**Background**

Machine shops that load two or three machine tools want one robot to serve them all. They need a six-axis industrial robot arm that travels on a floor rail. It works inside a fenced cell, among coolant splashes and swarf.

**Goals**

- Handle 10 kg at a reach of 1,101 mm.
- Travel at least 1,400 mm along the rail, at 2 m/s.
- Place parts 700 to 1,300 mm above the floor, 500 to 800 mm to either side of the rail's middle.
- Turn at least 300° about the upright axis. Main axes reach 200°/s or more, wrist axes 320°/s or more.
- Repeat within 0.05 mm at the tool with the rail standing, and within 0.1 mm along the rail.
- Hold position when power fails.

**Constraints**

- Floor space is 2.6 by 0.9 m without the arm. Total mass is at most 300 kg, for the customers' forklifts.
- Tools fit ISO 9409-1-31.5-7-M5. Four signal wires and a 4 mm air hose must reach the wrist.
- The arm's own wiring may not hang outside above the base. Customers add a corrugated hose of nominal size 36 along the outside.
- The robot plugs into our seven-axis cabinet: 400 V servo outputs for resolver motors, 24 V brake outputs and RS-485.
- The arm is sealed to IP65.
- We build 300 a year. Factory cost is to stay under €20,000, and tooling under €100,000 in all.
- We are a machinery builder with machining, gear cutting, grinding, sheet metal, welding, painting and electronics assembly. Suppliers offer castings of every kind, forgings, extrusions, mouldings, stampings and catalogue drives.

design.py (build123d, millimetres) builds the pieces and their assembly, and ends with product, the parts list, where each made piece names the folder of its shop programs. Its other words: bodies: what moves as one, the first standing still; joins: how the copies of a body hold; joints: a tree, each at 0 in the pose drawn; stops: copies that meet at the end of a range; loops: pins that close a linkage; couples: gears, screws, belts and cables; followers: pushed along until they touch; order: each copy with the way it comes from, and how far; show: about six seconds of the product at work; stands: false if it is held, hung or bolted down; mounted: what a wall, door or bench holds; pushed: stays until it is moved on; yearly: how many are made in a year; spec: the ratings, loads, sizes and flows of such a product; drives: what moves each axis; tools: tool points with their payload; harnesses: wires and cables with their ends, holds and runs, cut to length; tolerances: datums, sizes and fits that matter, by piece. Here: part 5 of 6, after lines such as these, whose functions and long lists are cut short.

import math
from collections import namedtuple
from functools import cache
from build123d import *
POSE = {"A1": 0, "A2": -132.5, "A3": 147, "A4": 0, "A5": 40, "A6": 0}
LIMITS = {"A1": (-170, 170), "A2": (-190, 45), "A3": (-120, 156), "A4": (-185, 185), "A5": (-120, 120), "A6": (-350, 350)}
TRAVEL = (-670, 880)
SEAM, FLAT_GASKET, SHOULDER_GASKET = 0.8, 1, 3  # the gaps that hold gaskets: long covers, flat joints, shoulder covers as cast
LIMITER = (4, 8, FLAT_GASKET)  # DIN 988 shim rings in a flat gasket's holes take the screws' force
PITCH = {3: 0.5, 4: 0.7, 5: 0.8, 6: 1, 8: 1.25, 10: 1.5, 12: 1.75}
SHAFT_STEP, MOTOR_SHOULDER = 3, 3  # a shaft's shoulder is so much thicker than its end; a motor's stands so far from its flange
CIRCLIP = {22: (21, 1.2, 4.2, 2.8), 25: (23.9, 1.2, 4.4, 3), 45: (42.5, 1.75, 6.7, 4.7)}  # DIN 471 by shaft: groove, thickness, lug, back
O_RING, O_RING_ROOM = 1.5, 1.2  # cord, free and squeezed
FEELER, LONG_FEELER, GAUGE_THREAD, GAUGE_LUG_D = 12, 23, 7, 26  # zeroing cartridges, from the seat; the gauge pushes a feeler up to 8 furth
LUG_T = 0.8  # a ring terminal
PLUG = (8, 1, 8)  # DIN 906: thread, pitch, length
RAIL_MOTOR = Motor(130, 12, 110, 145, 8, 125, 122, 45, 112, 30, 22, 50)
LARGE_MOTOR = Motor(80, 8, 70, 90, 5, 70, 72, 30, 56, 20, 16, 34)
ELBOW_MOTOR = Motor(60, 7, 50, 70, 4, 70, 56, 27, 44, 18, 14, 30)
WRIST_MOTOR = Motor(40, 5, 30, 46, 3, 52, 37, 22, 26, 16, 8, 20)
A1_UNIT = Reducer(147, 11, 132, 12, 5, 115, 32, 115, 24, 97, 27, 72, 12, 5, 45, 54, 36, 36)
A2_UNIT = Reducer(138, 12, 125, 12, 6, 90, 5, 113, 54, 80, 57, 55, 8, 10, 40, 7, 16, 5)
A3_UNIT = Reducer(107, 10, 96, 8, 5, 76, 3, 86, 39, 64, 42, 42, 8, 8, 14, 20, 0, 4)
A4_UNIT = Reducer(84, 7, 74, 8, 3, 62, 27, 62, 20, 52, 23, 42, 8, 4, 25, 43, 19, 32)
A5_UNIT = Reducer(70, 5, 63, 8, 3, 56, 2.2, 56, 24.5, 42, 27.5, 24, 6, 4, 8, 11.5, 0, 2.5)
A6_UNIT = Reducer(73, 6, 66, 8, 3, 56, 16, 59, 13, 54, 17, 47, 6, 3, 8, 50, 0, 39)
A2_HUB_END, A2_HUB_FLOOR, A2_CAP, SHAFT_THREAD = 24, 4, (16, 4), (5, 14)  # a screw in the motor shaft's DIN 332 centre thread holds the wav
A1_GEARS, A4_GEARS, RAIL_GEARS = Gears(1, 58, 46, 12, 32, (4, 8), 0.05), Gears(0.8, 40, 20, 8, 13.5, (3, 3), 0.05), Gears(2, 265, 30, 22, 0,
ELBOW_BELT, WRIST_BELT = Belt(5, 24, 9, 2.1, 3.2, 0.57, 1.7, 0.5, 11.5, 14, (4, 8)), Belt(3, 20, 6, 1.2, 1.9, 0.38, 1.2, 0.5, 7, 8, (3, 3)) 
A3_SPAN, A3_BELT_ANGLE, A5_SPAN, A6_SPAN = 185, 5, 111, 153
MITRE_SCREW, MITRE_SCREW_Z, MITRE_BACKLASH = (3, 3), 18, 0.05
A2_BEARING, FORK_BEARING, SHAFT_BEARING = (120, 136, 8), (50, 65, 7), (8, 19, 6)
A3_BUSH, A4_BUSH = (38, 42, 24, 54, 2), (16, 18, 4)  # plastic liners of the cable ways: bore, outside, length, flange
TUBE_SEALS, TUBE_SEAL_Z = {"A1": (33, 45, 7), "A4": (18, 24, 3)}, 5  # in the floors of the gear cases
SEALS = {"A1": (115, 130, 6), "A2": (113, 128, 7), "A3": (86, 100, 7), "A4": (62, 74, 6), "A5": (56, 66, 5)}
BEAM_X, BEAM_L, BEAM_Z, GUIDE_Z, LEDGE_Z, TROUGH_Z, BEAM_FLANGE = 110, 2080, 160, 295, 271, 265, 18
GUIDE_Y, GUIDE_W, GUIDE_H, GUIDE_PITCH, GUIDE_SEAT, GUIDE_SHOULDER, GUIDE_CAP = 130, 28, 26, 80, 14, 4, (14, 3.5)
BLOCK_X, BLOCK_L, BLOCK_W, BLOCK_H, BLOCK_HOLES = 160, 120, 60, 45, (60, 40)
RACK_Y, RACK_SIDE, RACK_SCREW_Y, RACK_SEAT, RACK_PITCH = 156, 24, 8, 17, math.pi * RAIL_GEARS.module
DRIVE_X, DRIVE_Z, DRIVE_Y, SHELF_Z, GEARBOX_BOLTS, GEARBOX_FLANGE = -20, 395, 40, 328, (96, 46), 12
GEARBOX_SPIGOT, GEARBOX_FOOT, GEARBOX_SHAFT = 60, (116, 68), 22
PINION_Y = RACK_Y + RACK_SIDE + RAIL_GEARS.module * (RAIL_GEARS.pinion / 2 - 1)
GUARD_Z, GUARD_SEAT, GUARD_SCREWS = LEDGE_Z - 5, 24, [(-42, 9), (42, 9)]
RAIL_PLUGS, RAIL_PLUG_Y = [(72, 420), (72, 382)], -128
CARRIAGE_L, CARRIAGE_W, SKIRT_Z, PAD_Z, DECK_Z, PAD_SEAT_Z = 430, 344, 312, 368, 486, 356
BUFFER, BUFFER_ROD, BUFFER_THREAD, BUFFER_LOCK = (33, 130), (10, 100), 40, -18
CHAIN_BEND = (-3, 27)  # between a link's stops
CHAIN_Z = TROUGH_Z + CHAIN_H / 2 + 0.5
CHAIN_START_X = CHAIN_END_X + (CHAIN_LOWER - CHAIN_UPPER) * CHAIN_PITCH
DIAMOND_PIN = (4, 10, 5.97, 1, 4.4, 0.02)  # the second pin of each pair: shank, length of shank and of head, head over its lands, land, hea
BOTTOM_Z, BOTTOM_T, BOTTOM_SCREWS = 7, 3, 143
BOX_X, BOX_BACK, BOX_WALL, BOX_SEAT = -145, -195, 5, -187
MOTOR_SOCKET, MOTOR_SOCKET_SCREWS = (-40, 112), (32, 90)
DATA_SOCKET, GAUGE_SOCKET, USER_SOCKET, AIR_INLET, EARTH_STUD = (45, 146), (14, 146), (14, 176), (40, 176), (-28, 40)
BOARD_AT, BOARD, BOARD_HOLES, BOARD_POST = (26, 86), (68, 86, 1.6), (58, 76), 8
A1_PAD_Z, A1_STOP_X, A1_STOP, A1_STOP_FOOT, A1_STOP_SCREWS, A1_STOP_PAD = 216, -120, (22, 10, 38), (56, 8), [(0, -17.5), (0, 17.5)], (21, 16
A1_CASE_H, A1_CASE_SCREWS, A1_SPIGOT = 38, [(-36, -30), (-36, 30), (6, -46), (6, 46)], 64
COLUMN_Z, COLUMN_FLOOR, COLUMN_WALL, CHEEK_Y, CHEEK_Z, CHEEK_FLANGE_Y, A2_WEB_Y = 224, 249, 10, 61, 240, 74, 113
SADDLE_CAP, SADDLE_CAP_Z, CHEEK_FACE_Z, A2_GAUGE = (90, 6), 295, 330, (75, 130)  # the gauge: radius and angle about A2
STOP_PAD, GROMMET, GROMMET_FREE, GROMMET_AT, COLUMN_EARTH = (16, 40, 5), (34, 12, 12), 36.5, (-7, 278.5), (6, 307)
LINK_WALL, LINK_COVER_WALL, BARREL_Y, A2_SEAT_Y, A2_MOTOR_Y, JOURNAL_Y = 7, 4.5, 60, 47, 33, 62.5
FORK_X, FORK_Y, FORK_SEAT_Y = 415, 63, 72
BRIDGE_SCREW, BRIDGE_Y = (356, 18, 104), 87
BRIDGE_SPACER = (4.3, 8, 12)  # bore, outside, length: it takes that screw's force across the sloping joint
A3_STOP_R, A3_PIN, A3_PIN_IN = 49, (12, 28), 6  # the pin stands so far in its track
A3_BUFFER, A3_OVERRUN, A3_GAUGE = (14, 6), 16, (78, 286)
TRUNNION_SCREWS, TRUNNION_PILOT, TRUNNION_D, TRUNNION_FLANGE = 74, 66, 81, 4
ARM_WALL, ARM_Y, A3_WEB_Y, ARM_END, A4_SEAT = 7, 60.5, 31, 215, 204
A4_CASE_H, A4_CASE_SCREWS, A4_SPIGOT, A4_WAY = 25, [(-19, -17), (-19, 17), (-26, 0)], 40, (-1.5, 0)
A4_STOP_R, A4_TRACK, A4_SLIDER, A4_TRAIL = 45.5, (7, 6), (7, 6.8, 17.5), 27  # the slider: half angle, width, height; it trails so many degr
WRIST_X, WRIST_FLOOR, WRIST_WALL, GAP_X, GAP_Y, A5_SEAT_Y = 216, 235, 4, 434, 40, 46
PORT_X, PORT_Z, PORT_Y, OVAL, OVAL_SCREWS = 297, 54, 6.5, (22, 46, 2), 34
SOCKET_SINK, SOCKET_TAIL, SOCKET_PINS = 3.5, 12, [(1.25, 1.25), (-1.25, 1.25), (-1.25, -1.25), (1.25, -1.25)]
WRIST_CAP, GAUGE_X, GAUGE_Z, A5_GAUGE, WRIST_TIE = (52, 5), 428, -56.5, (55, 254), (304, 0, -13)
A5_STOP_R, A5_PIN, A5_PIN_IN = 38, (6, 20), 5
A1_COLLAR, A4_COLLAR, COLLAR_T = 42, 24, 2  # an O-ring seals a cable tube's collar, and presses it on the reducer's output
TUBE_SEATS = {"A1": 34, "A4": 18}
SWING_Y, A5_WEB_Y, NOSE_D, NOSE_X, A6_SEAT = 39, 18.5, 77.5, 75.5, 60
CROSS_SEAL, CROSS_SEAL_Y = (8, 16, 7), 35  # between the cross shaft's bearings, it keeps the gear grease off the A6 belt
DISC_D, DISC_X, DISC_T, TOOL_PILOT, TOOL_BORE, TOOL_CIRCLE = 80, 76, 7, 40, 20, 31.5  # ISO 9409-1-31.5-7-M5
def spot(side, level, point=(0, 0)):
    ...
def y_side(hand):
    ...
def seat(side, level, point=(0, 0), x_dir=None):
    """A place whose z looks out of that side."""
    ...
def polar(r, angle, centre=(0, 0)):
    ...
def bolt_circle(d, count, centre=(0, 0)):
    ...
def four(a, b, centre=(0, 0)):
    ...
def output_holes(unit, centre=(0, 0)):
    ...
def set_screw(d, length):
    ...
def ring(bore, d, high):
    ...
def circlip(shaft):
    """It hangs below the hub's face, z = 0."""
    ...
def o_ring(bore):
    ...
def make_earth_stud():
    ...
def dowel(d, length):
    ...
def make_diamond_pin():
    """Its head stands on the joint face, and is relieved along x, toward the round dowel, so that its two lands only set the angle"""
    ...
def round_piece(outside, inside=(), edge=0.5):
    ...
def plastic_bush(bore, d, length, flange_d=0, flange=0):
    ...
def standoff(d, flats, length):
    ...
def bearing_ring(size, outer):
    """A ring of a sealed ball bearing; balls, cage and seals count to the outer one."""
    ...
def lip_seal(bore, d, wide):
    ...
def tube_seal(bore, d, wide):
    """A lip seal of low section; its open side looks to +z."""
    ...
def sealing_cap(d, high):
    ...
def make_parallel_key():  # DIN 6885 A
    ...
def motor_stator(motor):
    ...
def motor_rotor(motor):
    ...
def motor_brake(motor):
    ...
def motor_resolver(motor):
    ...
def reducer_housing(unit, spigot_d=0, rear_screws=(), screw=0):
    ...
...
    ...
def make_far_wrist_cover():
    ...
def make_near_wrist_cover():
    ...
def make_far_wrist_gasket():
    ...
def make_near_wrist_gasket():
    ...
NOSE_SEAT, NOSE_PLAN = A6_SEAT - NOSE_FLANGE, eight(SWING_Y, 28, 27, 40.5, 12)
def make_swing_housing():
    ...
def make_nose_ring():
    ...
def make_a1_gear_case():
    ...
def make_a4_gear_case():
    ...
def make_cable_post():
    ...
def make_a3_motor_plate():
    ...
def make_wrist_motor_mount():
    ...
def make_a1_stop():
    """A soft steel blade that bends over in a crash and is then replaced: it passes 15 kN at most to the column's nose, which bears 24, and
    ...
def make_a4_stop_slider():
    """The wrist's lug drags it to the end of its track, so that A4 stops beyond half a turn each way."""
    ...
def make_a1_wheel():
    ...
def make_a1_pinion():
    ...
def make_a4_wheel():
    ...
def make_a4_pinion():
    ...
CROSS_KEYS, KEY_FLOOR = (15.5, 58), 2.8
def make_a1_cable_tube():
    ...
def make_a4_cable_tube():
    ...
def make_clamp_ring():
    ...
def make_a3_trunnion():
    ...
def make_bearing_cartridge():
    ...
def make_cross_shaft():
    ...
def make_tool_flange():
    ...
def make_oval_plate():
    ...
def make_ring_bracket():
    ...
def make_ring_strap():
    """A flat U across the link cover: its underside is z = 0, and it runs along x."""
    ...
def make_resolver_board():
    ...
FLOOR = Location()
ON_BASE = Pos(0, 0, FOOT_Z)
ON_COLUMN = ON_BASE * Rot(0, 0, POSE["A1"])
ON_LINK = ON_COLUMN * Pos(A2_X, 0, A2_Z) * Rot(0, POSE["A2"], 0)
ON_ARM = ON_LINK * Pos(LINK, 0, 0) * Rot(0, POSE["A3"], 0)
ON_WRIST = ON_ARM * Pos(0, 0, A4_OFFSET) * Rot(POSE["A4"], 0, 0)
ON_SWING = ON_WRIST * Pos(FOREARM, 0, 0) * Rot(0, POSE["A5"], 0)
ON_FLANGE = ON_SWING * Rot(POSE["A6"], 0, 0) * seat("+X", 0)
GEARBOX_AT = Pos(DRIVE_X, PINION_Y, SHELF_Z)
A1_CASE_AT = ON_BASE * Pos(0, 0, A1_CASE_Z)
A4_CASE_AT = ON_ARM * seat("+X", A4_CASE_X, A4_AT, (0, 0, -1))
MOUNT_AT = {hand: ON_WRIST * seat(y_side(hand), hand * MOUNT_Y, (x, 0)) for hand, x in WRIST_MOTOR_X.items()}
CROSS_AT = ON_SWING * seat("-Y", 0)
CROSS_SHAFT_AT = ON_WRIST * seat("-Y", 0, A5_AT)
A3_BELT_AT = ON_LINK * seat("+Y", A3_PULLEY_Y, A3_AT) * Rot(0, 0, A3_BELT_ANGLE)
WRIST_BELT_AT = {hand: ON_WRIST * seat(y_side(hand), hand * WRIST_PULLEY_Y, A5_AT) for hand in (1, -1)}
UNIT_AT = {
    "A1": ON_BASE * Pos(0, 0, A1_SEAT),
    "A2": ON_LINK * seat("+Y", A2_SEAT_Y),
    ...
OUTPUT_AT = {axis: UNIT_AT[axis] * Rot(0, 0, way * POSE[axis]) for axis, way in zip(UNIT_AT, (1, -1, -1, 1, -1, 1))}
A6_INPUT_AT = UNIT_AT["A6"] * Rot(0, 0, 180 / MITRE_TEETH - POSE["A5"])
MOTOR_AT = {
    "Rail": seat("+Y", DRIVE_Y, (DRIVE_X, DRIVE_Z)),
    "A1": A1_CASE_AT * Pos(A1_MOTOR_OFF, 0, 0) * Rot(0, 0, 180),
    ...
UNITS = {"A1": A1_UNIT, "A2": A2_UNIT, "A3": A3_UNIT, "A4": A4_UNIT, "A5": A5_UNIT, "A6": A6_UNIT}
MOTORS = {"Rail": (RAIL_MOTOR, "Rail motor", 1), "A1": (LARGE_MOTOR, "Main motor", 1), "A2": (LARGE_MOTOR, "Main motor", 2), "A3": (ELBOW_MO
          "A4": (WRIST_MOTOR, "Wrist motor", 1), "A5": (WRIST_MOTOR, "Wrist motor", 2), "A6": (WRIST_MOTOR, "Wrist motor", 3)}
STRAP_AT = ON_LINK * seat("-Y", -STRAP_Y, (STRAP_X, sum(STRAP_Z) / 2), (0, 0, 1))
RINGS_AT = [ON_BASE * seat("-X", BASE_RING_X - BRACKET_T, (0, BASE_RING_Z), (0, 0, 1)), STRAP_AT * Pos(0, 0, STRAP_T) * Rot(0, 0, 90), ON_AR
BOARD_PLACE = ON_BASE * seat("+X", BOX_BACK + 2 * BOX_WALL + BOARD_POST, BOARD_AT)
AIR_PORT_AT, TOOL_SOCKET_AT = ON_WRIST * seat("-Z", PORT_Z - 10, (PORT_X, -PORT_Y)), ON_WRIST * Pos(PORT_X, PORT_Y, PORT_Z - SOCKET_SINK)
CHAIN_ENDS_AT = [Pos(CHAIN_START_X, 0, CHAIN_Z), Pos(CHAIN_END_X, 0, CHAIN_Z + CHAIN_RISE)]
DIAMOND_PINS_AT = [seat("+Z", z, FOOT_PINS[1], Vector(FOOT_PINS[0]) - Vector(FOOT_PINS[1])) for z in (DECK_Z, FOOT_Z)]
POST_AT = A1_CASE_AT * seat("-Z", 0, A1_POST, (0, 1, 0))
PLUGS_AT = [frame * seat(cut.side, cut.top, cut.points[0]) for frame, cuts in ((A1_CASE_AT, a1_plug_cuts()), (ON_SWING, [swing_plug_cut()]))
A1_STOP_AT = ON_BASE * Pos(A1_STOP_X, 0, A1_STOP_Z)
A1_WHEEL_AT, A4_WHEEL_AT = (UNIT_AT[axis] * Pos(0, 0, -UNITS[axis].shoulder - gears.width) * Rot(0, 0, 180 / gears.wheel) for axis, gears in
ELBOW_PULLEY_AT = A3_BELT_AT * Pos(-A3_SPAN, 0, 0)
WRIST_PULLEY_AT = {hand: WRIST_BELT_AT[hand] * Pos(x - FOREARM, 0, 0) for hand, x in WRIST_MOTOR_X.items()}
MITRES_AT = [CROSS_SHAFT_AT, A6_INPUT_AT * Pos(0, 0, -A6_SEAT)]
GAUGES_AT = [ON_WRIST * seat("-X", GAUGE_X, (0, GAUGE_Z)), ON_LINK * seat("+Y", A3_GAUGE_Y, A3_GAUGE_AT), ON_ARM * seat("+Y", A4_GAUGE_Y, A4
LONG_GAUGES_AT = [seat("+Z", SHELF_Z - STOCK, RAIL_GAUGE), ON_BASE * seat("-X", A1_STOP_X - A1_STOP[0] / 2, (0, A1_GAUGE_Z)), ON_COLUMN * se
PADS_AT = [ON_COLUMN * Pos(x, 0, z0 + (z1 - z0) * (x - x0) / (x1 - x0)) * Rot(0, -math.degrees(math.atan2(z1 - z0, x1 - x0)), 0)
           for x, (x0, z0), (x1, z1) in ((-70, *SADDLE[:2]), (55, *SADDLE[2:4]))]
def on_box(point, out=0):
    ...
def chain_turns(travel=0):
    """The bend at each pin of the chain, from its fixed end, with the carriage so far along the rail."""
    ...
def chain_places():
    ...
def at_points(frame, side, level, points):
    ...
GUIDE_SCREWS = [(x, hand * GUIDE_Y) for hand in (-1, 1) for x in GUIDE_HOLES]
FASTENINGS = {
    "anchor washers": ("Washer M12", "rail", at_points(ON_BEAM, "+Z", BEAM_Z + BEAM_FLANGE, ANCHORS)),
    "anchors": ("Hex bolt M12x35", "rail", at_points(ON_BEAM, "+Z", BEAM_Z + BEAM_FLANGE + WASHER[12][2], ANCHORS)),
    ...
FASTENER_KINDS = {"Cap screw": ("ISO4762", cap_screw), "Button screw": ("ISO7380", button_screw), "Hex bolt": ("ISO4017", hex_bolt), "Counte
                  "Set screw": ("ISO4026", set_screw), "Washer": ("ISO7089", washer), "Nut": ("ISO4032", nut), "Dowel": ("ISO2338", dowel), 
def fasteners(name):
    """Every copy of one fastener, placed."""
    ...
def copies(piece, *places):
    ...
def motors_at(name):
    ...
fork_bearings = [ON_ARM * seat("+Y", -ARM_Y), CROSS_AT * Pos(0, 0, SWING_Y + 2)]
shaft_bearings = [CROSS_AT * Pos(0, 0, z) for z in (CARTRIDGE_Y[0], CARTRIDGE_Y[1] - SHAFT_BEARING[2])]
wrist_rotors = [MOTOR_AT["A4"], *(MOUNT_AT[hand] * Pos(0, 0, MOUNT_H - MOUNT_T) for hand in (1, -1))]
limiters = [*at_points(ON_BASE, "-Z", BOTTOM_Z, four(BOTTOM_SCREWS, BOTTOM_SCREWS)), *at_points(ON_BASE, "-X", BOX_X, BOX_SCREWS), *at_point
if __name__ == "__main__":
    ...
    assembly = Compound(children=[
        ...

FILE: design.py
        Pos(DRIVE_X, PINION_Y, GUARD_Z) * make_pinion_guard(),  # Pinion guard-1
        MOTOR_AT["Rail"] * motor_stator(RAIL_MOTOR),  # Rail motor stator-1
        MOTOR_AT["Rail"] * motor_rotor(RAIL_MOTOR),  # Rail motor rotor-1
        MOTOR_AT["Rail"] * motor_brake(RAIL_MOTOR),  # Rail motor brake-1
        MOTOR_AT["Rail"] * motor_resolver(RAIL_MOTOR),  # Rail motor resolver-1
        *copies(round_plug(23, 27, 66), *at_points(FLOOR, "-Y", RAIL_PLUG_Y, RAIL_PLUGS)),  # Rail motor plug
        CHAIN_ENDS_AT[0] * chain_end(True),  # Chain fixed end-1
        *copies(make_chain_link(), *chain_places()),  # Chain link
        CHAIN_ENDS_AT[1] * chain_end(False),  # Chain moving end-1
        FLOOR * make_chain_tower(),  # Chain tower-1
        Pos(0, 0, DECK_Z) * make_riser(),  # Riser-1
        ON_BASE * make_base(),  # Base-1
        ON_BASE * Pos(0, 0, BOTTOM_Z - FLAT_GASKET) * make_bottom_gasket(),  # Bottom gasket-1
        ON_BASE * Pos(0, 0, BOTTOM_Z - FLAT_GASKET - BOTTOM_T) * make_bottom_plate(),  # Bottom plate-1
        ON_BASE * make_connector_box(),  # Connector box-1
        ON_BASE * make_box_gasket(),  # Box gasket-1
        *copies(ring(*LIMITER), *limiters),  # Gasket limiter
        on_box(MOTOR_SOCKET) * make_motor_socket(),  # Motor socket-1
        on_box(MOTOR_SOCKET) * make_motor_plug(),  # Motor plug-1
        on_box(DATA_SOCKET) * panel_socket(16, 21, 17, 13),  # Data socket-1
        on_box(DATA_SOCKET, 3) * round_plug(17, 21, 56),  # Data plug-1
        on_box(USER_SOCKET) * panel_socket(16, 19, 12, 13),  # User socket-1
        on_box(USER_SOCKET, 3) * round_plug(12, 16, 50),  # User plug-1
        on_box(GAUGE_SOCKET) * panel_socket(12, 14, 13, 8),  # Gauge socket-1
        on_box(AIR_INLET) * air_fitting(12, 14, 11, 14, 4),  # Air inlet-1
        ON_BASE * seat("+X", BOX_BACK + BOX_WALL + LUG_T, EARTH_STUD) * make_earth_stud(),  # Earth stud-1
        BOARD_PLACE * make_resolver_board(),  # Resolver board-1
        *copies(standoff(3, 5.5, BOARD_POST), *at_points(BOARD_PLACE, "+Z", -BOARD_POST, four(*BOARD_HOLES))),  # Board post
        A1_STOP_AT * make_a1_stop(),  # A1 stop-1
        *copies(stop_pad(A1_STOP_PAD), *[A1_STOP_AT * seat(y_side(hand), hand * A1_STOP[1] / 2, (0, A1_STOP[2] - A1_STOP_PAD[1] / 2)) for hand in (1, -1)]),  # A1 stop pad
        ON_BASE * make_ring_bracket(),  # Ring bracket-1
        STRAP_AT * make_ring_strap(),  # Ring strap-1
        *copies(make_hose_ring(), *RINGS_AT[:2]),  # Hose ring
        RINGS_AT[2] * make_low_hose_ring(),  # Low hose ring-1
        *copies(motor_stator(LARGE_MOTOR), *motors_at("Main motor")),  # Main motor stator
        *copies(motor_rotor(LARGE_MOTOR), *motors_at("Main motor")),  # Main motor rotor
        *copies(motor_brake(LARGE_MOTOR), *motors_at("Main motor")),  # Main motor brake
        *copies(motor_resolver(LARGE_MOTOR), *motors_at("Main motor")),  # Main motor resolver
        MOTOR_AT["A3"] * motor_stator(ELBOW_MOTOR),  # Elbow motor stator-1
        MOTOR_AT["A3"] * Rot(0, 0, 180 + A3_BELT_ANGLE) * motor_rotor(ELBOW_MOTOR),  # Elbow motor rotor-1
        MOTOR_AT["A3"] * motor_brake(ELBOW_MOTOR),  # Elbow motor brake-1
        MOTOR_AT["A3"] * motor_resolver(ELBOW_MOTOR),  # Elbow motor resolver-1
        *copies(motor_stator(WRIST_MOTOR), *motors_at("Wrist motor")),  # Wrist motor stator
        *copies(motor_rotor(WRIST_MOTOR), *wrist_rotors),  # Wrist motor rotor
        *copies(motor_brake(WRIST_MOTOR), *motors_at("Wrist motor")),  # Wrist motor brake
        *copies(motor_resolver(WRIST_MOTOR), *motors_at("Wrist motor")),  # Wrist motor resolver
        UNIT_AT["A1"] * reducer_housing(A1_UNIT, A1_SPIGOT, A1_CASE_SCREWS, 5),  # A1 circular spline-1
        OUTPUT_AT["A1"] * reducer_output(A1_UNIT),  # A1 flexspline-1
        UNIT_AT["A1"] * Rot(0, 0, 180 / A1_GEARS.wheel) * reducer_input(A1_UNIT, A1_GEARS.width),  # A1 wave generator-1
        UNIT_AT["A2"] * reducer_housing(A2_UNIT),  # A2 circular spline-1
        OUTPUT_AT["A2"] * reducer_output(A2_UNIT),  # A2 flexspline-1
        UNIT_AT["A2"] * reducer_input(A2_UNIT),  # A2 wave generator-1
        OUTPUT_AT["A2"] * Pos(0, 0, A2_UNIT.out - A2_CAP[1]) * sealing_cap(*A2_CAP),  # A2 cap-1
        UNIT_AT["A3"] * reducer_housing(A3_UNIT),  # A3 circular spline-1
        OUTPUT_AT["A3"] * reducer_output(A3_UNIT),  # A3 flexspline-1
        UNIT_AT["A3"] * Rot(0, 0, -A3_BELT_ANGLE) * reducer_input(A3_UNIT),  # A3 wave generator-1
        UNIT_AT["A4"] * reducer_housing(A4_UNIT, A4_SPIGOT, A4_CASE_SCREWS, 3),  # A4 circular spline-1
        OUTPUT_AT["A4"] * reducer_output(A4_UNIT),  # A4 flexspline-1
        UNIT_AT["A4"] * Rot(0, 0, 180 / A4_GEARS.wheel) * reducer_input(A4_UNIT, A4_GEARS.width),  # A4 wave generator-1
        UNIT_AT["A5"] * reducer_housing(A5_UNIT),  # A5 circular spline-1
        OUTPUT_AT["A5"] * reducer_output(A5_UNIT),  # A5 flexspline-1
        UNIT_AT["A5"] * reducer_input(A5_UNIT),  # A5 wave generator-1
        UNIT_AT["A6"] * reducer_housing(A6_UNIT),  # A6 circular spline-1
        OUTPUT_AT["A6"] * reducer_output(A6_UNIT),  # A6 flexspline-1
        A6_INPUT_AT * reducer_input(A6_UNIT),  # A6 wave generator-1
        A1_CASE_AT * make_a1_gear_case(),  # A1 gear case-1
        A1_CASE_AT * Pos(0, 0, TUBE_SEAL_Z) * tube_seal(*TUBE_SEALS["A1"]),  # A1 tube seal-1
        A1_WHEEL_AT * make_a1_wheel(),  # A1 wheel-1
        A1_WHEEL_AT * circlip(A1_UNIT.shaft_d),  # A1 circlip-1
        MOTOR_AT["A1"] * Pos(0, 0, MOTOR_SHOULDER + pinion_hub(A1_GEARS, LARGE_MOTOR)) * make_a1_pinion(),  # A1 pinion-1
        POST_AT * make_cable_post(),  # Cable post-1
        *copies(set_screw(PLUG[0], PLUG[2]), *PLUGS_AT),  # Screw plug
        ON_COLUMN * make_column(),  # Column-1
        ON_COLUMN * make_column_cheek(),  # Column cheek-1
        ON_COLUMN * Pos(0, 0, A1_OUT - 2.5 - SEALS["A1"][2]) * lip_seal(*SEALS["A1"]),  # A1 seal-1
        ON_COLUMN * seat("+Y", CHEEK_Y + 13 - SEALS["A2"][2], A2_AT) * lip_seal(*SEALS["A2"]),  # A2 seal-1
        ON_COLUMN * make_a1_cable_tube(),  # A1 cable tube-1
        ON_COLUMN * Pos(0, 0, A1_OUT + COLLAR_T + O_RING_ROOM / 2) * o_ring(TUBE_SEATS["A1"]),  # A1 O-ring-1
        ON_COLUMN * Pos(0, 0, COLUMN_FLOOR) * make_clamp_ring(),  # Clamp ring-1
        ON_COLUMN * Pos(0, 0, SADDLE_CAP_Z) * sealing_cap(*SADDLE_CAP),  # Saddle cap-1
        ON_COLUMN * seat("+Y", -CHEEK_Y, GROMMET_AT) * round_piece([(GROMMET_FREE, 0, GROMMET[2])], [(GROMMET[1], 0, GROMMET[2])], edge=1.5),  # Grommet-1
        *copies(stop_pad(STOP_PAD), *PADS_AT),  # A2 stop pad
        ON_COLUMN * make_far_shoulder_gasket(),  # Far shoulder gasket-1
        ON_COLUMN * make_near_shoulder_gasket(),  # Near shoulder gasket-1
        ON_COLUMN * make_far_shoulder_cover(),  # Far shoulder cover-1
        ON_COLUMN * make_near_shoulder_cover(),  # Near shoulder cover-1
        ON_LINK * seat("-Y", -JOURNAL_Y) * bearing_ring(A2_BEARING, True),  # A2 bearing outer ring-1
        ON_LINK * seat("-Y", -JOURNAL_Y) * bearing_ring(A2_BEARING, False),  # A2 bearing inner ring-1
        ON_LINK * make_link_arm(),  # Link arm-1
        ON_LINK * make_far_link_gasket(),  # Far link gasket-1
        ON_LINK * make_near_link_gasket(),  # Near link gasket-1
        ON_LINK * seat("-Y", -BRIDGE_Y, BRIDGE_SCREW) * ring(*BRIDGE_SPACER),  # Bridge spacer-1
        ON_LINK * make_far_link_cover(),  # Far link cover-1
        ON_LINK * make_near_link_cover(),  # Near link cover-1
        MOTOR_AT["A3"] * make_a3_motor_plate(),  # A3 motor plate-1
        ELBOW_PULLEY_AT * pulley(ELBOW_BELT, True),  # Elbow pulley-1
        A3_BELT_AT * pulley(ELBOW_BELT, False),  # Elbow driven pulley-1
        A3_BELT_AT * toothed_belt(ELBOW_BELT, A3_SPAN),  # A3 belt-1
        ON_LINK * seat("-Y", 0, A3_AT) * make_a3_trunnion(),  # A3 trunnion-1
        ON_LINK * seat("-Y", -FORK_SEAT_Y - TRUNNION_FLANGE, A3_AT) * plastic_bush(*A3_BUSH),  # A3 cable bush-1
        ON_LINK * seat("+Y", A3_PIN_Y, A3_STOP_AT) * dowel(*A3_PIN),  # A3 stop pin-1
        *copies(bearing_ring(FORK_BEARING, True), *fork_bearings),  # Fork bearing outer ring
        *copies(bearing_ring(FORK_BEARING, False), *fork_bearings),  # Fork bearing inner ring
        ON_ARM * make_arm_housing(),  # Arm housing-1
        *copies(round_piece([(A3_BUFFER[0] - 0.2, 0, A3_BUFFER[1])]), *at_points(ON_ARM, "-Y", A3_TRACK_Y, [polar(A3_STOP_R, end) for end in A3_TRACK_ENDS])),  # A3 stop pad
        ON_ARM * seat("-Y", ARM_Y - 0.5) * lip_seal(*SEALS["A3"]),  # A3 seal-1
        ON_ARM * make_rear_cap(),  # Rear cap-1
        ON_ARM * make_cap_gasket(),  # Cap gasket-1
        A4_CASE_AT * make_a4_gear_case(),  # A4 gear case-1
        A4_CASE_AT * Pos(0, 0, TUBE_SEAL_Z) * tube_seal(*TUBE_SEALS["A4"]),  # A4 tube seal-1
        A4_WHEEL_AT * make_a4_wheel(),  # A4 wheel-1
        A4_WHEEL_AT * circlip(A4_UNIT.shaft_d),  # A4 circlip-1
        MOTOR_AT["A4"] * Pos(0, 0, MOTOR_SHOULDER + pinion_hub(A4_GEARS, WRIST_MOTOR)) * make_a4_pinion(),  # A4 pinion-1
        A4_CASE_AT * seat("-Z", 0, A4_WAY) * plastic_bush(*A4_BUSH),  # A4 cable bush-1
        ON_WRIST * make_wrist_body(),  # Wrist body-1
        ON_WRIST * seat("+X", WRIST_X + 0.5) * lip_seal(*SEALS["A4"]),  # A4 seal-1
        ON_WRIST * seat("+X", 0) * make_a4_cable_tube(),  # A4 cable tube-1
        ON_WRIST * seat("+X", A4_OUT + COLLAR_T + O_RING_ROOM / 2) * o_ring(TUBE_SEATS["A4"]),  # A4 O-ring-1
        ON_ARM * seat("+X", A4_SEAT - A4_TRACK[1] + 0.1, A4_AT, (0, 0, -1)) * make_a4_stop_slider(),  # A4 stop slider-1
        ON_WRIST * seat("+X", GAP_X - WRIST_CAP[1]) * sealing_cap(*WRIST_CAP),  # Wrist cap-1
        ON_WRIST * make_far_wrist_gasket(),  # Far wrist gasket-1
        ON_WRIST * make_near_wrist_gasket(),  # Near wrist gasket-1
        ON_WRIST * make_far_wrist_cover(),  # Far wrist cover-1
        ON_WRIST * make_near_wrist_cover(),  # Near wrist cover-1
        ON_WRIST * Pos(PORT_X, 0, PORT_Z) * make_oval_plate(),  # Oval plate-1
        AIR_PORT_AT * air_fitting(8, 10, 9, 12, 5),  # Air port-1
        TOOL_SOCKET_AT * make_tool_socket(),  # Tool socket-1
        *copies(gauge_cartridge(FEELER), *GAUGES_AT),  # Gauge cartridge
        *copies(gauge_cartridge(LONG_FEELER), *LONG_GAUGES_AT),  # Long gauge cartridge

        ON_WRIST * seat("-Y", A5_PIN_IN - SWING_Y, A5_STOP_AT) * dowel(*A5_PIN),  # A5 stop pin-1
        *copies(make_wrist_motor_mount(), *MOUNT_AT.values()),  # Wrist motor mount
        *copies(pulley(WRIST_BELT, True), *WRIST_PULLEY_AT.values()),  # Wrist pulley
        *copies(pulley(WRIST_BELT, False), *WRIST_BELT_AT.values()),  # Wrist driven pulley
        WRIST_BELT_AT[1] * toothed_belt(WRIST_BELT, A5_SPAN),  # A5 belt-1
        WRIST_BELT_AT[-1] * toothed_belt(WRIST_BELT, A6_SPAN),  # A6 belt-1
        ON_SWING * make_swing_housing(),  # Swing housing-1
        ON_SWING * seat("+X", NOSE_SEAT) * make_nose_ring(),  # Nose ring-1
        ON_SWING * seat("-Y", SWING_Y - 0.5) * lip_seal(*SEALS["A5"]),  # A5 seal-1
        CROSS_AT * make_bearing_cartridge(),  # Bearing cartridge-1
        CROSS_AT * seat("-Z", CROSS_SEAL_Y) * tube_seal(*CROSS_SEAL),  # Cross shaft seal-1
        *copies(bearing_ring(SHAFT_BEARING, True), *shaft_bearings),  # Shaft bearing outer ring
        *copies(bearing_ring(SHAFT_BEARING, False), *shaft_bearings),  # Shaft bearing inner ring
        CROSS_SHAFT_AT * make_cross_shaft(),  # Cross shaft-1
        *copies(make_parallel_key(), *[CROSS_SHAFT_AT * seat("+X", KEY_FLOOR, (0, z), (0, 0, 1)) for z in CROSS_KEYS]),  # Parallel key
        *copies(make_mitre_gear(), *MITRES_AT),  # Mitre gear
        ON_FLANGE * make_tool_flange(),  # Tool flange-1
        *copies(make_diamond_pin(), *DIAMOND_PINS_AT),  # Diamond pin
        *fasteners("Button screw M3x8"),  # Button screw M3x8
        *fasteners("Button screw M3x12"),  # Button screw M3x12
        *fasteners("Button screw M3x35"),  # Button screw M3x35
        *fasteners("Button screw M4x10"),  # Button screw M4x10
        *fasteners("Button screw M4x12"),  # Button screw M4x12
        *fasteners("Button screw M4x20"),  # Button screw M4x20
        *fasteners("Button screw M4x25"),  # Button screw M4x25
        *fasteners("Button screw M5x8"),  # Button screw M5x8
        *fasteners("Button screw M5x12"),  # Button screw M5x12
        *fasteners("Button screw M5x16"),  # Button screw M5x16
        *fasteners("Cap screw M3x6"),  # Cap screw M3x6
        *fasteners("Cap screw M3x8"),  # Cap screw M3x8
        *fasteners("Cap screw M3x10"),  # Cap screw M3x10
        *fasteners("Cap screw M3x12"),  # Cap screw M3x12
        *fasteners("Cap screw M3x16"),  # Cap screw M3x16
        *fasteners("Cap screw M3x30"),  # Cap screw M3x30
        *fasteners("Cap screw M4x8"),  # Cap screw M4x8
        *fasteners("Cap screw M4x10"),  # Cap screw M4x10
        *fasteners("Cap screw M4x12"),  # Cap screw M4x12
        *fasteners("Cap screw M4x14"),  # Cap screw M4x14
        *fasteners("Cap screw M4x25"),  # Cap screw M4x25
        *fasteners("Cap screw M4x50"),  # Cap screw M4x50
        *fasteners("Cap screw M5x12"),  # Cap screw M5x12
        *fasteners("Cap screw M5x16"),  # Cap screw M5x16
        *fasteners("Cap screw M5x20"),  # Cap screw M5x20
        *fasteners("Cap screw M5x22"),  # Cap screw M5x22
        *fasteners("Cap screw M5x25"),  # Cap screw M5x25
        *fasteners("Cap screw M5x30"),  # Cap screw M5x30
        *fasteners("Cap screw M5x45"),  # Cap screw M5x45
        *fasteners("Cap screw M6x16"),  # Cap screw M6x16
        *fasteners("Cap screw M6x20"),  # Cap screw M6x20
        *fasteners("Cap screw M6x25"),  # Cap screw M6x25
        *fasteners("Cap screw M6x30"),  # Cap screw M6x30
        *fasteners("Cap screw M8x20"),  # Cap screw M8x20
        *fasteners("Cap screw M8x25"),  # Cap screw M8x25
        *fasteners("Cap screw M8x30"),  # Cap screw M8x30
        *fasteners("Cap screw M10x25"),  # Cap screw M10x25
        *fasteners("Cap screw M10x40"),  # Cap screw M10x40
        *fasteners("Countersunk screw M8x20"),  # Countersunk screw M8x20
        *fasteners("Spring pin 3x8"),  # Spring pin 3x8
        *fasteners("Spring pin 4x10"),  # Spring pin 4x10
        *fasteners("Dowel 6x16"),  # Dowel 6x16
        *fasteners("Dowel 6x20"),  # Dowel 6x20
        *fasteners("Dowel 10x30"),  # Dowel 10x30
        *fasteners("Hex bolt M10x30"),  # Hex bolt M10x30
        *fasteners("Hex bolt M10x35"),  # Hex bolt M10x35
        *fasteners("Hex bolt M12x35"),  # Hex bolt M12x35
        *fasteners("Nut M4"),  # Nut M4
        *fasteners("Nut M6"),  # Nut M6
        *fasteners("Set screw M3x3"),  # Set screw M3x3
        *fasteners("Set screw M4x8"),  # Set screw M4x8
        *fasteners("Set screw M6x20"),  # Set screw M6x20
        *fasteners("Set screw M6x25"),  # Set screw M6x25
        *fasteners("Washer M10"),  # Washer M10
        *fasteners("Washer M12"),  # Washer M12
    ])


# ---------------------------------------------------------------- The product

def point(place, *local):
    return [round(v, 3) for v in (place * Pos(*local or (0, 0, 0))).position]


def way(place, *local):
    return [round(v, 6) for v in (place * Pos(*local or (0, 0, 1))).position - place.position]


def numbered(name, count, first=1):
    return [f"{name}-{k}" for k in range(first, first + count)]


def ones(*names):
    return [name if name[-1].isdigit() and "-" in name[-3:] or name[0] == "@" else name + "-1" for name in names]


def held_by(what):
    """The copies of one set of fasteners."""
    name, before = FASTENINGS[what][0], list(FASTENINGS.values())[:list(FASTENINGS).index(what)]
    return numbered(name, len(FASTENINGS[what][2]), 1 + sum(len(places) for other, _, places in before if other == name))


def motor_parts(axis, *parts):
    _, name, number = MOTORS[axis]
    return [f"{name} {part}-{number}" for part in parts or ("stator", "brake", "resolver")]


def thread(male, d, start, end, pitch=0):
    return {"male": male, "d": d, "pitch": pitch or PITCH[d], "from": list(start), "to": list(end)}


def threads(d, side, top, floor, points):
    return [thread(False, d, spot(side, top, p), spot(side, floor, p)) for p in points]


def stud(d, length, pitch=0):
    return [thread(True, d, (0, 0, 0), (0, 0, -length), pitch)]


def made(material, finish, *names):
    return {name: {"folder": name.lower().replace(" ", "_"), "material": material, "finish": finish} for name in names}


def bought(what, material, finish, grams, tapped_holes=()):
    return {"bought": what, "material": material, "finish": finish, "grams": grams, **({"threads": tapped_holes} if tapped_holes else {})}


def servomotor(name, rating, grams):
    what = f"AC servomotor {rating}, with shaft seal, 24 V spring brake and resolver"
    return {f"{name} {part}": bought(what, material, finish, round(share * grams)) for part, material, finish, share in
            (("stator", "steel", "black paint", 0.52), ("rotor", "steel", "bright steel", 0.22), ("brake", "steel", "black paint", 0.19), ("resolver", "aluminium", "black paint", 0.07))}


def strain_wave(axis, rating, grams, rear=()):
    unit, what = UNITS[axis], f"strain wave reducer, sealed unit with crossed roller output bearing, {rating}"
    output = threads(unit.out_screw, "Z", unit.out, unit.out - 1.5 * unit.out_screw - 2, output_holes(unit))
    return {f"{axis} circular spline": bought(what, "alloy steel", "grey steel", grams[0], rear),
            f"{axis} flexspline": bought(what, "alloy steel", "bright steel", grams[1], output),
            f"{axis} wave generator": bought(what, "alloy steel", "bright steel", grams[2])}


def bearing(name, size, grams):
    what = "sealed deep groove ball bearing {} x {} x {}".format(*size)
    return {f"{name} {part} ring": bought(what, "bearing steel", "ground steel", share * grams) for part, share in (("outer", 0.65), ("inner", 0.35))}


def hub_thread(size, shaft, z):
    return threads(size[0], "X", -shaft / 2, -shaft / 2 - size[1], [(0, z)])


def pulleys(name, belt, *grams):
    what = f"timing pulley HTD {belt.pitch}M, {belt.teeth} teeth, {belt.width} mm belt, bore {belt.bore}, keyway"
    return {f"{name} {kind}": bought(f"{what}, {flanges}", "aluminium", "aluminium", mass, hub_thread(belt.screw, belt.bore, pulley_middle(belt)))
            for kind, flanges, mass in zip(("pulley", "driven pulley"), ("two flanges, long hub", "one flange"), grams)}


WHITE, GREY, BLACK = "#e6e3dd paint", "#77787b paint", "#1c1c1e paint"
GUIDE, CHAIN = "profile rail 30 with long carriages, 2080 long, 47 kN", "energy chain, pitch 46, 150 x 40, bend radius 100"
GEARBOX = "right-angle planetary gearbox, 7 to 1, 90 N m, backlash 2 arcmin"
PIECES = {
    **made("aluminium A356", WHITE, "Carriage", "Riser", "Column", "Column cheek", "Far shoulder cover", "Near shoulder cover", "Link arm", "Far link cover", "Near link cover",
           "Arm housing", "Rear cap", "Wrist body", "Far wrist cover", "Near wrist cover", "Swing housing"),
    **made("aluminium A356", GREY, "Base"),
    **made("aluminium A356", "#929397 paint", "Connector box"),
    **made("aluminium 6063-T6", "aluminium", "Beam"),
    **made("aluminium 6061-T6", "aluminium", "A1 gear case", "A4 gear case", "A3 motor plate", "Wrist motor mount"),
    **made("aluminium 6061-T6", WHITE, "Nose ring"),
    **made("aluminium 6061-T6", BLACK, "End stop", "Pinion guard"),
    **made("mild steel S235", "zinc steel", "Bottom plate", "A1 stop", "Mesh bar"),
    **made("structural steel S355", "zinc steel", "Buffer striker"),
    **made("free-cutting steel 11SMnPb30", "zinc steel", "Cable post"),
    **made("aluminium 5052-H32", WHITE, "Oval plate"),
    **made("mild steel S235", "#d5d8d4 paint", "Foot sole", "Foot flange", "Foot web"),
    **made("mild steel S235", BLACK, "Chain tower"),
    **made("stainless steel 304", "stainless steel", "Ring bracket", "Ring strap", "Clamp ring"),
    **made("alloy steel 42CrMo4", "blackened steel", "Tool flange", "A4 stop slider"),
    **made("case-hardening steel 16MnCr5", "blackened steel", "Rail pinion"),
    **made("case-hardening steel 16MnCr5", "bright steel", "A1 wheel", "A1 pinion"),
    **made("alloy steel 42CrMo4", "bright steel", "A4 wheel", "A4 pinion", "A3 trunnion", "Bearing cartridge", "Cross shaft"),
    **made("acetal (POM)", "white plastic", "A1 cable tube", "A4 cable tube"),
    **made("foam", "black rubber", "Bottom gasket", "Box gasket", "Cap gasket"),  # closed-cell EPDM
    **made("FR4", "green", "Resolver board"),
    **servomotor("Rail motor", "130 flange, 400 V, 1.5 kW, 4.8 N m, 4500 rpm at most", 7500),
    **servomotor("Main motor", "80 flange, 400 V, 1 kW, 3.2 N m, 6000 rpm at most", 3200),
    **servomotor("Elbow motor", "60 flange, 400 V, 600 W, 1.9 N m, 6000 rpm at most", 1800),
    **servomotor("Wrist motor", "40 flange, 400 V, 150 W, 0.48 N m, 6000 rpm at most", 650),
    **strain_wave("A1", "hollow size 32, 80 to 1, 217 N m lasting, 395 N m peak", (2100, 650, 850), threads(5, "Z", -A1_UNIT.rear, 8 - A1_UNIT.rear, A1_CASE_SCREWS)),
    **strain_wave("A2", "size 32, 120 to 1, 281 N m lasting, 459 N m peak", (2100, 700, 400)),
    **strain_wave("A3", "size 25, 100 to 1, 140 N m lasting, 204 N m peak", (970, 340, 190)),
    **strain_wave("A4", "hollow size 17, 50 to 1, 34 N m lasting, 44 N m peak", (500, 170, 130), threads(3, "Z", -A4_UNIT.rear, 8 - A4_UNIT.rear, A4_CASE_SCREWS)),
    **strain_wave("A5", "flat size 20, 100 to 1, 34 N m lasting, 57 N m peak", (220, 135, 110)),
    **strain_wave("A6", "size 14, 80 to 1, 14 N m lasting, 30 N m peak", (190, 170, 150)),
    **bearing("A2 bearing", A2_BEARING, 160),
    **bearing("Fork bearing", FORK_BEARING, 52),
    **bearing("Shaft bearing", SHAFT_BEARING, 7),
    **{f"{axis} seal": bought("rotary shaft seal {} x {} x {}, nbr".format(*size), "rubber", "black rubber", size[0] // 3) for axis, size in SEALS.items()},
    **{f"{axis} tube seal": bought("rotary shaft seal {} x {} x {}, nbr".format(*size), "rubber", "black rubber", size[2] ** 2 / 4) for axis, size in TUBE_SEALS.items()},
    "Cross shaft seal": bought("rotary shaft seal {} x {} x {}, nbr".format(*CROSS_SEAL), "rubber", "black rubber", 2),
    **{f"{axis} O-ring": {"bought": f"ORING {bore}x{O_RING}"} for axis, bore in TUBE_SEATS.items()},
    **{f"{axis} circlip": {**bought(f"shaft circlip DIN 471 {shaft} x {CIRCLIP[shaft][1]}", "spring steel", "black steel", grams), "flexible": True}
       for axis, shaft, grams in (("Rail", GEARBOX_SHAFT, 1.5), ("A1", A1_UNIT.shaft_d, 7.5), ("A4", A4_UNIT.shaft_d, 1.9))},
    **{f"{hand} {cover} gasket": bought(f"moulded closed-cell EPDM foam gasket, {hand.lower()} {cover} cover", "foam", "dark grey rubber", 3) for hand in ("Far", "Near") for cover in ("shoulder", "link", "wrist")},
    "Bridge spacer": bought("spacer sleeve {} x {} x {}, aluminium".format(*BRIDGE_SPACER), "aluminium", "aluminium", 1.2),
    "Gasket limiter": bought("shim ring {} x {} x {}, steel, DIN 988".format(*LIMITER), "steel", "bright steel", 0.3),
    **{f"{axis} stop pin": bought("hardened dowel pin {} m6 x {}, steel, ISO 8734".format(*pin), "hardened steel, 60 HRC", "ground steel", grams) for axis, pin, grams in (("A3", A3_PIN, 25), ("A5", A5_PIN, 4.4))},
    "Diamond pin": bought("diamond locating pin, shank {0} p6 x {1}, head {2} x {1}".format(*DIAMOND_PIN), "hardened steel, 60 HRC", "ground steel", 2.2),
    "Guide rail": bought(GUIDE, "bearing steel", "ground steel", 9300),
    "Guide block": bought(GUIDE, "bearing steel", "black steel", 1160, threads(8, "Z", BLOCK_H, BLOCK_H - 11, four(*BLOCK_HOLES))),
    "Guide cap": bought("closure cap for the screw holes of a profile rail 30", "aluminium", "aluminium", 1.4),
    "Rack": bought("hardened and ground gear rack, module 2, 24 x 24 x 1665", "steel", "grey steel", 6700),
    "Eye bolt": bought("lifting eye bolt DIN 580 M12", "steel", "grey steel", 180, stud(12, 20)),
    "Rail buffer": bought("hydraulic shock absorber M33 x 1.5 with extended rod, 40 stroke, 510 J", "steel", "bright steel", 680, stud(*BUFFER, 1.5)),
    "Rail gearbox housing": bought(GEARBOX, "aluminium", "black paint", 4600, threads(8, "Y", DRIVE_Y - PINION_Y, DRIVE_Y - PINION_Y + 16, bolt_circle(RAIL_MOTOR.circle, 4, (0, DRIVE_Z - SHELF_Z)))),
    "Rail gearbox output": bought(GEARBOX, "alloy steel", "bright steel", 880),
    "Rail gearbox input": bought(GEARBOX, "alloy steel", "bright steel", 1100),
    "Rail motor plug": bought("circular cable plug M23", "brass", "nickel", 110, [thread(False, 23, (0, 0, 0), (0, 0, 10), 1)]),
    "Chain link": bought(CHAIN, "PA6-GF30", "black plastic", 65),
    "Chain fixed end": bought(CHAIN, "PA6-GF30", "black plastic", 60),
    "Chain moving end": bought(CHAIN, "PA6-GF30", "black plastic", 60),
    "Motor socket": bought("heavy-duty bulkhead socket, 42 poles and earth, 500 V 10 A", "zinc", "grey steel", 190),
    "Motor plug": bought("heavy-duty latching hood with plug, 42 poles and earth, 500 V 10 A", "aluminium", "aluminium", 320),
    "Data socket": bought("circular panel socket M17, 6 poles", "brass", "nickel", 25, stud(16, 9, 1.5) + [thread(True, 17, (0, 0, 3), (0, 0, 13), 1)]),
    "Data plug": bought("circular cable plug M17, 6 poles", "brass", "nickel", 60, [thread(False, 17, (0, 0, 0), (0, 0, 10), 1)]),
    "User socket": bought("circular panel socket M12, 4 poles", "brass", "nickel", 18, stud(16, 9, 1.5) + [thread(True, 12, (0, 0, 3), (0, 0, 13), 1)]),
    "User plug": bought("circular cable plug M12, 4 poles", "brass", "nickel", 28, [thread(False, 12, (0, 0, 0), (0, 0, 10), 1)]),
    "Gauge socket": bought("push-pull panel socket, size 1B, keyed, 3 poles, with cap", "brass", "nickel", 14, stud(12, 9, 1)),
    "Tool socket": bought("circular panel socket M8, 4 poles, front mounted, with sealing ring", "brass", "nickel", 6, stud(10, SOCKET_TAIL, 0.75) + [thread(False, 8, (0, 0, 3), (0, 0, -4), 1)]),
    "Air inlet": bought("push-in bulkhead union for 4 mm hose, with sealing ring, 10 bar", "brass", "nickel", 14, stud(12, 9, 1)),
    "Earth stud": bought("earth stud M4 x 16 with serrated lock washer", "brass", "nickel", 4, stud(4, 16)),
    "Air port": bought("push-in bulkhead fitting, 4 mm hose to female M5, with sealing ring, 10 bar", "brass", "nickel", 7, stud(8, 9, 1) + threads(5, "Z", -9, -3, [(0, 0)])),
    **{name: bought(f"zeroing gauge cartridge M6, sprung feeler {feeler} long", "stainless steel", "stainless steel", 10, stud(6, GAUGE_THREAD))
       for name, feeler in (("Gauge cartridge", FEELER), ("Long gauge cartridge", LONG_FEELER))},
    "Board post": bought("hexagon standoff M3 x 8, male and female", "brass", "nickel", 2, stud(3, 5) + threads(3, "Z", BOARD_POST, BOARD_POST - 6, [(0, 0)])),
    "Screw plug": bought("hexagon socket screw plug DIN 906 M8 x 1, with thread sealant", "steel", "zinc steel", 2, stud(PLUG[0], PLUG[2], PLUG[1])),
    "A3 cable bush": bought("flanged plastic bush 38 x 42 x 26", "acetal (POM)", "white plastic", 11),
    "A4 cable bush": bought("plastic sleeve bush 16 x 18 x 4", "acetal (POM)", "white plastic", 0.3),
    "A2 cap": bought("rubber-covered sealing cap 16 x 4", "rubber", "black rubber", 2),
    "Hose ring": bought("holder for corrugated hose, nominal size 36", "PA6", "black plastic", 85),
    "Low hose ring": bought("low holder for corrugated hose, nominal size 36", "PA6", "black plastic", 33),
    "Saddle cap": bought("rubber-covered sealing cap 90 x 6", "rubber", "black rubber", 40),
    "Grommet": bought("split strain relief grommet, 34 bore, for bundles of 12 to 13", "rubber", "black rubber", 12),
    "Wrist cap": bought("rubber-covered sealing cap 52 x 5", "rubber", "#e6e3dd rubber", 14),
    "A1 stop pad": bought("polyurethane stop pad 21 x 16 x 5", "rubber", "black rubber", 2),
    "A3 stop pad": bought("polyurethane stop pad, round, 14 x 6", "rubber", "black rubber", 1),
    "A2 stop pad": bought("polyurethane stop pad 40 x 16 x 5", "rubber", "black rubber", 4),
    **pulleys("Elbow", ELBOW_BELT, 50, 32),
    **pulleys("Wrist", WRIST_BELT, 9, 6),
    "A3 belt": bought("timing belt HTD 5M, 9 wide, endless, 490 long", "rubber", "black rubber", 18),
    "A5 belt": bought("timing belt HTD 3M, 6 wide, endless, 282 long", "rubber", "black rubber", 4),
    "A6 belt": bought("timing belt HTD 3M, 6 wide, endless, 366 long", "rubber", "black rubber", 5),
    "Mitre gear": bought("hardened mitre gear, module 1, 24 teeth, bore 8, keyway", "alloy steel", "black steel", 14, hub_thread(MITRE_SCREW, 8, MITRE_SCREW_Z)),
    "Parallel key": bought("parallel key DIN 6885 A 2 x 2 x 8", "steel", "bright steel", 0.2),
    **{name: {"bought": f"{FASTENER_KINDS[name.rsplit(' ', 1)[0]][0]} {name.split()[-1]}", "finish": "black steel" if name.startswith("Cap") and "M8x30" not in name else "stainless steel"}
       for name, _, _ in FASTENINGS.values()},
    **{f"Spring pin {d}x{length}": bought(f"slotted spring pin ISO 8752 {d} x {length}, heavy duty", "spring steel", "black steel", grams) for d, length, grams in ((3, 8, 0.3), (4, 10, 0.6))},
}
PIECES["Main motor rotor"]["threads"] = threads(SHAFT_THREAD[0], "Z", LARGE_MOTOR.shaft, LARGE_MOTOR.shaft - SHAFT_THREAD[1], [(0, 0)])
PIECES["Rail motor brake"]["threads"] = [thread(True, 23, *[(x - DRIVE_X, DRIVE_Z - z, RAIL_PLUG_Y - DRIVE_Y - k) for k in (0, 10)], 1) for x, z in RAIL_PLUGS]

GUIDE_CAPS = numbered("Guide cap", len(GUIDE_SCREWS))
CHAIN_LINKS = numbered("Chain link", len(chain_turns()))
CHAIN_BODIES = [f"chain {k + 1}" for k in range(len(CHAIN_LINKS))]
BODIES = {
    "rail": ones("Beam"),
    "carriage": [*ones("Carriage", "Rail gearbox housing", "Pinion guard", "Chain moving end", "Chain tower", "Riser", "Base", "Bottom gasket", "Bottom plate", "Connector box", "Box gasket", "Motor socket",
                       "Motor plug", "Data socket", "Data plug", "Air inlet", "Earth stud", "Resolver board", "A1 stop", "Ring bracket", "Hose ring", "A1 circular spline", "A1 gear case", "A1 tube seal", "Cable post"),
                 *ones("Mesh bar", "User socket", "User plug", "Gauge socket"), *numbered("Buffer striker", 2), *numbered("Screw plug", 2), *numbered("Diamond pin", 2),
                 *numbered("Guide block", 4), *numbered("Rail motor plug", 2), *numbered("Board post", 4), *numbered("Gasket limiter", 8),
                 *numbered("A1 stop pad", 2), *numbered("Long gauge cartridge", 2), *motor_parts("Rail"), *motor_parts("A1")],
    "column": ones("Column", "Column cheek", "A1 flexspline", "A2 flexspline", "A1 seal", "A2 seal", "A1 cable tube", "A1 O-ring", "Clamp ring", "Saddle cap", "A2 cap", "Grommet", "A2 stop pad-1", "A2 stop pad-2",
                   "Far shoulder gasket", "Near shoulder gasket", "Far shoulder cover", "Near shoulder cover", "A2 bearing outer ring", "Long gauge cartridge-3"),
    "link arm": ones("Link arm", "A2 circular spline", "A3 circular spline", "A2 bearing inner ring", "Far link gasket", "Near link gasket", "Far link cover", "Near link cover", "A3 motor plate",
                     "Bridge spacer", "A3 belt", "A3 trunnion", "A3 stop pin", "Fork bearing inner ring-1", "A3 cable bush", "Ring strap", "Hose ring-2", "Gauge cartridge-2", *motor_parts("A2"), *motor_parts("A3")),
    "arm housing": ones("Arm housing", "A3 flexspline", "A3 seal", "Fork bearing outer ring-1", "Rear cap", "Cap gasket", "A4 gear case", "A4 circular spline", "A4 cable bush", "Low hose ring",
                        "Gauge cartridge-3", "A4 tube seal", *numbered("A3 stop pad", 2), *numbered("Gasket limiter", 4, 9), *motor_parts("A4")),
    "wrist body": ones("Wrist body", "A4 flexspline", "A4 seal", "A4 cable tube", "Wrist cap", "Far wrist gasket", "Near wrist gasket", "Far wrist cover", "Near wrist cover", "Oval plate",
                       "Air port", "Tool socket", "Gauge cartridge", "A5 stop pin", "Wrist motor mount-1", "Wrist motor mount-2", "A5 belt", "A6 belt", "A5 circular spline", "Fork bearing outer ring-2",
                       "A4 O-ring", "Gauge cartridge-4", *motor_parts("A5"), *motor_parts("A6")),
    "A4 stop": ones("A4 stop slider"),
    "swing housing": ones("Swing housing", "Nose ring", "A5 flexspline", "A5 seal", "Bearing cartridge", "Cross shaft seal", "Fork bearing inner ring-2", *numbered("Shaft bearing outer ring", 2), "A6 circular spline", "Screw plug-3"),
    "flange": ones("Tool flange", "A6 flexspline"),
    "rail pinion": ones("Rail gearbox output", "Rail pinion", "Rail circlip"),
    "rail rotor": ones("Rail motor rotor", "Rail gearbox input"),
    "A1 input": ones("A1 wave generator", "A1 wheel", "A1 circlip"),
    "A1 rotor": ones("Main motor rotor-1", "A1 pinion"),
    "A2 rotor": ones("Main motor rotor-2", "A2 wave generator"),
    "A3 input": ones("A3 wave generator", "Elbow driven pulley-1"),
    "A3 rotor": ones("Elbow motor rotor", "Elbow pulley-1"),
    "A4 input": ones("A4 wave generator", "A4 wheel", "A4 circlip"),
    "A4 rotor": ones("Wrist motor rotor-1", "A4 pinion"),
    "A5 input": ones("A5 wave generator", "Wrist driven pulley-1"),
    "A5 rotor": ones("Wrist motor rotor-2", "Wrist pulley-1"),
    "A6 input": ones("A6 wave generator", "Mitre gear-2"),
    "A6 cross shaft": ones("Cross shaft", "Mitre gear-1", "Wrist driven pulley-2", *numbered("Parallel key", 2), *numbered("Shaft bearing inner ring", 2)),
    "A6 rotor": ones("Wrist motor rotor-3", "Wrist pulley-2"),
    **{name: [link] for name, link in zip(CHAIN_BODIES, CHAIN_LINKS)},
}
for what, (_, carrier, _) in FASTENINGS.items():
    BODIES[carrier] += held_by(what)

AXES = {"A1": (ON_BASE * Pos(0, 0, COLUMN_Z), (0, 0, 1)), "A2": (ON_LINK, (0, 1, 0)), "A3": (ON_ARM, (0, 1, 0)),
        "A4": (ON_WRIST * Pos(WRIST_X, 0, 0), (1, 0, 0)), "A5": (ON_SWING, (0, 1, 0)), "A6": (ON_SWING * Pos(DISC_X, 0, 0), (1, 0, 0))}
LINKS = ["carriage", "column", "link arm", "arm housing", "wrist body", "swing housing", "flange"]


def hinge(name, on, place, axis=(0, 0, 1), moves=None, **more):
    return {"name": name, "type": "hinge", "on": on, "moves": moves or name, "at": point(place), "axis": way(place, *axis), **more}


JOINTS = [
    {"name": "Rail", "type": "slide", "on": "rail", "moves": "carriage", "at": [0, 0, GUIDE_Z + GUIDE_H], "axis": [1, 0, 0], "range": list(TRAVEL)},
    # A1 to A5 meet a stop just past their ranges. Where the link arm leans back over the base's ring bracket, the controller must keep A2 above -180
    *[hinge(axis, on, *AXES[axis], moves=moves, range=[end - POSE[axis] for end in LIMITS[axis]]) for axis, on, moves in zip(AXES, LINKS, LINKS[1:])],
    hinge("A4 stop", "arm housing", ON_WRIST * Pos(A4_SEAT, 0, 0), (1, 0, 0), range=[-A4_TRAIL, A4_TRAIL]),
    hinge("rail pinion", "carriage", GEARBOX_AT),
    hinge("rail rotor", "carriage", MOTOR_AT["Rail"]),
    *[hinge(f"{axis} input", on, *AXES[axis]) for axis, on in zip(AXES, LINKS) if axis != "A2"],
    *[hinge(f"{axis} rotor", on, MOTOR_AT[axis]) for axis, on in zip(AXES, ("carriage", "link arm", "link arm", "arm housing", "wrist body", "wrist body"))],
    hinge("A6 cross shaft", "swing housing", CROSS_AT),
    hinge(CHAIN_BODIES[0], "rail", Pos(CHAIN_START_X, 0, CHAIN_Z), (0, 1, 0), range=[0, CHAIN_BEND[1]]),  # it lies in the trough
    *[hinge(name, on, Pos(place.position), (0, 1, 0), range=[end - turn for end in CHAIN_BEND], limp=True)
      for name, on, place, turn in zip(CHAIN_BODIES[1:], CHAIN_BODIES, chain_places()[1:], chain_turns()[1:])],
]


def reduced(axis, ratio, follows="input"):
    return {"follows": f"{axis} {follows}", "drive": axis, "ratio": ratio, "between": ones(f"{axis} wave generator", f"{axis} flexspline"), "unit": True}


COUPLES = [
    {"follows": "rail pinion", "drive": "Rail", "ratio": -360 / (RACK_PITCH * RAIL_GEARS.pinion), "between": ones("Rail pinion", "Rack")},
    {"follows": "rail rotor", "drive": "rail pinion", "ratio": 7, "between": ones("Rail gearbox input", "Rail gearbox output"), "unit": True},
    # Each strain wave unit has its teeth and its crossed roller bearing inside, undrawn
    reduced("A1", -80), reduced("A2", 120, "rotor"), reduced("A3", -100), reduced("A4", -50), reduced("A5", -100), reduced("A6", -80),
    {"follows": "A1 rotor", "drive": "A1 input", "ratio": -A1_GEARS.wheel / A1_GEARS.pinion, "between": ones("A1 pinion", "A1 wheel")},
    {"follows": "A3 rotor", "drive": "A3 input", "between": ["Elbow pulley-1", "Elbow driven pulley-1"], "belt": "A3 belt-1"},
    {"follows": "A4 rotor", "drive": "A4 input", "ratio": -A4_GEARS.wheel / A4_GEARS.pinion, "between": ones("A4 pinion", "A4 wheel")},
    {"follows": "A5 rotor", "drive": "A5 input", "between": ["Wrist pulley-1", "Wrist driven pulley-1"], "belt": "A5 belt-1"},
    {"follows": "A6 cross shaft", "drive": "A6 input", "ratio": -1, "between": ["Mitre gear-1", "Mitre gear-2"]},
    {"follows": "A6 rotor", "drive": "A6 cross shaft", "between": ["Wrist pulley-2", "Wrist driven pulley-2"], "belt": "A6 belt-1"},
]
# At the joint: lasting and peak torque or thrust, and speed
RATINGS = {"Rail": (1000, 2400, 2000), "A1": (210, 395, 300), "A2": (280, 459, 225), "A3": (135, 204, 330), "A4": (32, 44, 360), "A5": (26, 56, 360), "A6": (14, 30, 433)}
DRIVES = [{"joint": axis, "by": motor_parts(axis, "stator", "rotor"), "rated": rated, "peak": peak, "speed": speed, "brake": True, **({"with": "A5"} if axis == "A6" else {})}
          for axis, (rated, peak, speed) in RATINGS.items()]

# Keyed hubs lie against a shoulder, held by a set screw or a circlip; medium-strength retaining compound takes out their play, and sets the wrist's bearing rings, the stop pins and the spacer.
# It lets go under a puller. The stop pads are glued.
BONDED = [
    ("Rail pinion", "Rail gearbox output"), ("A1 wheel", "A1 wave generator"), ("A1 pinion", "Main motor rotor-1"),
    ("A4 wheel", "A4 wave generator"), ("A4 pinion", "Wrist motor rotor-1"),
    ("Elbow driven pulley-1", "A3 wave generator"), ("Elbow pulley-1", "Elbow motor rotor"), ("Wrist driven pulley-1", "A5 wave generator"), ("Wrist pulley-1", "Wrist motor rotor-2"),
    ("Wrist driven pulley-2", "Cross shaft"), ("Wrist pulley-2", "Wrist motor rotor-3"), ("Mitre gear-1", "Cross shaft"), ("Mitre gear-2", "A6 wave generator"),
    ("Fork bearing outer ring-2", "Wrist body"), ("Fork bearing inner ring-2", "Bearing cartridge"),
    *[(race, "Bearing cartridge") for race in numbered("Shaft bearing outer ring", 2)],
    *[(pad, host) for axis, host in (("A1", "A1 stop"), ("A2", "Column"), ("A3", "Arm housing")) for pad in numbered(f"{axis} stop pad", 2)],
    ("A3 stop pin", "Link arm"), ("A5 stop pin", "Wrist body"), ("Bridge spacer", "Link arm"),
]
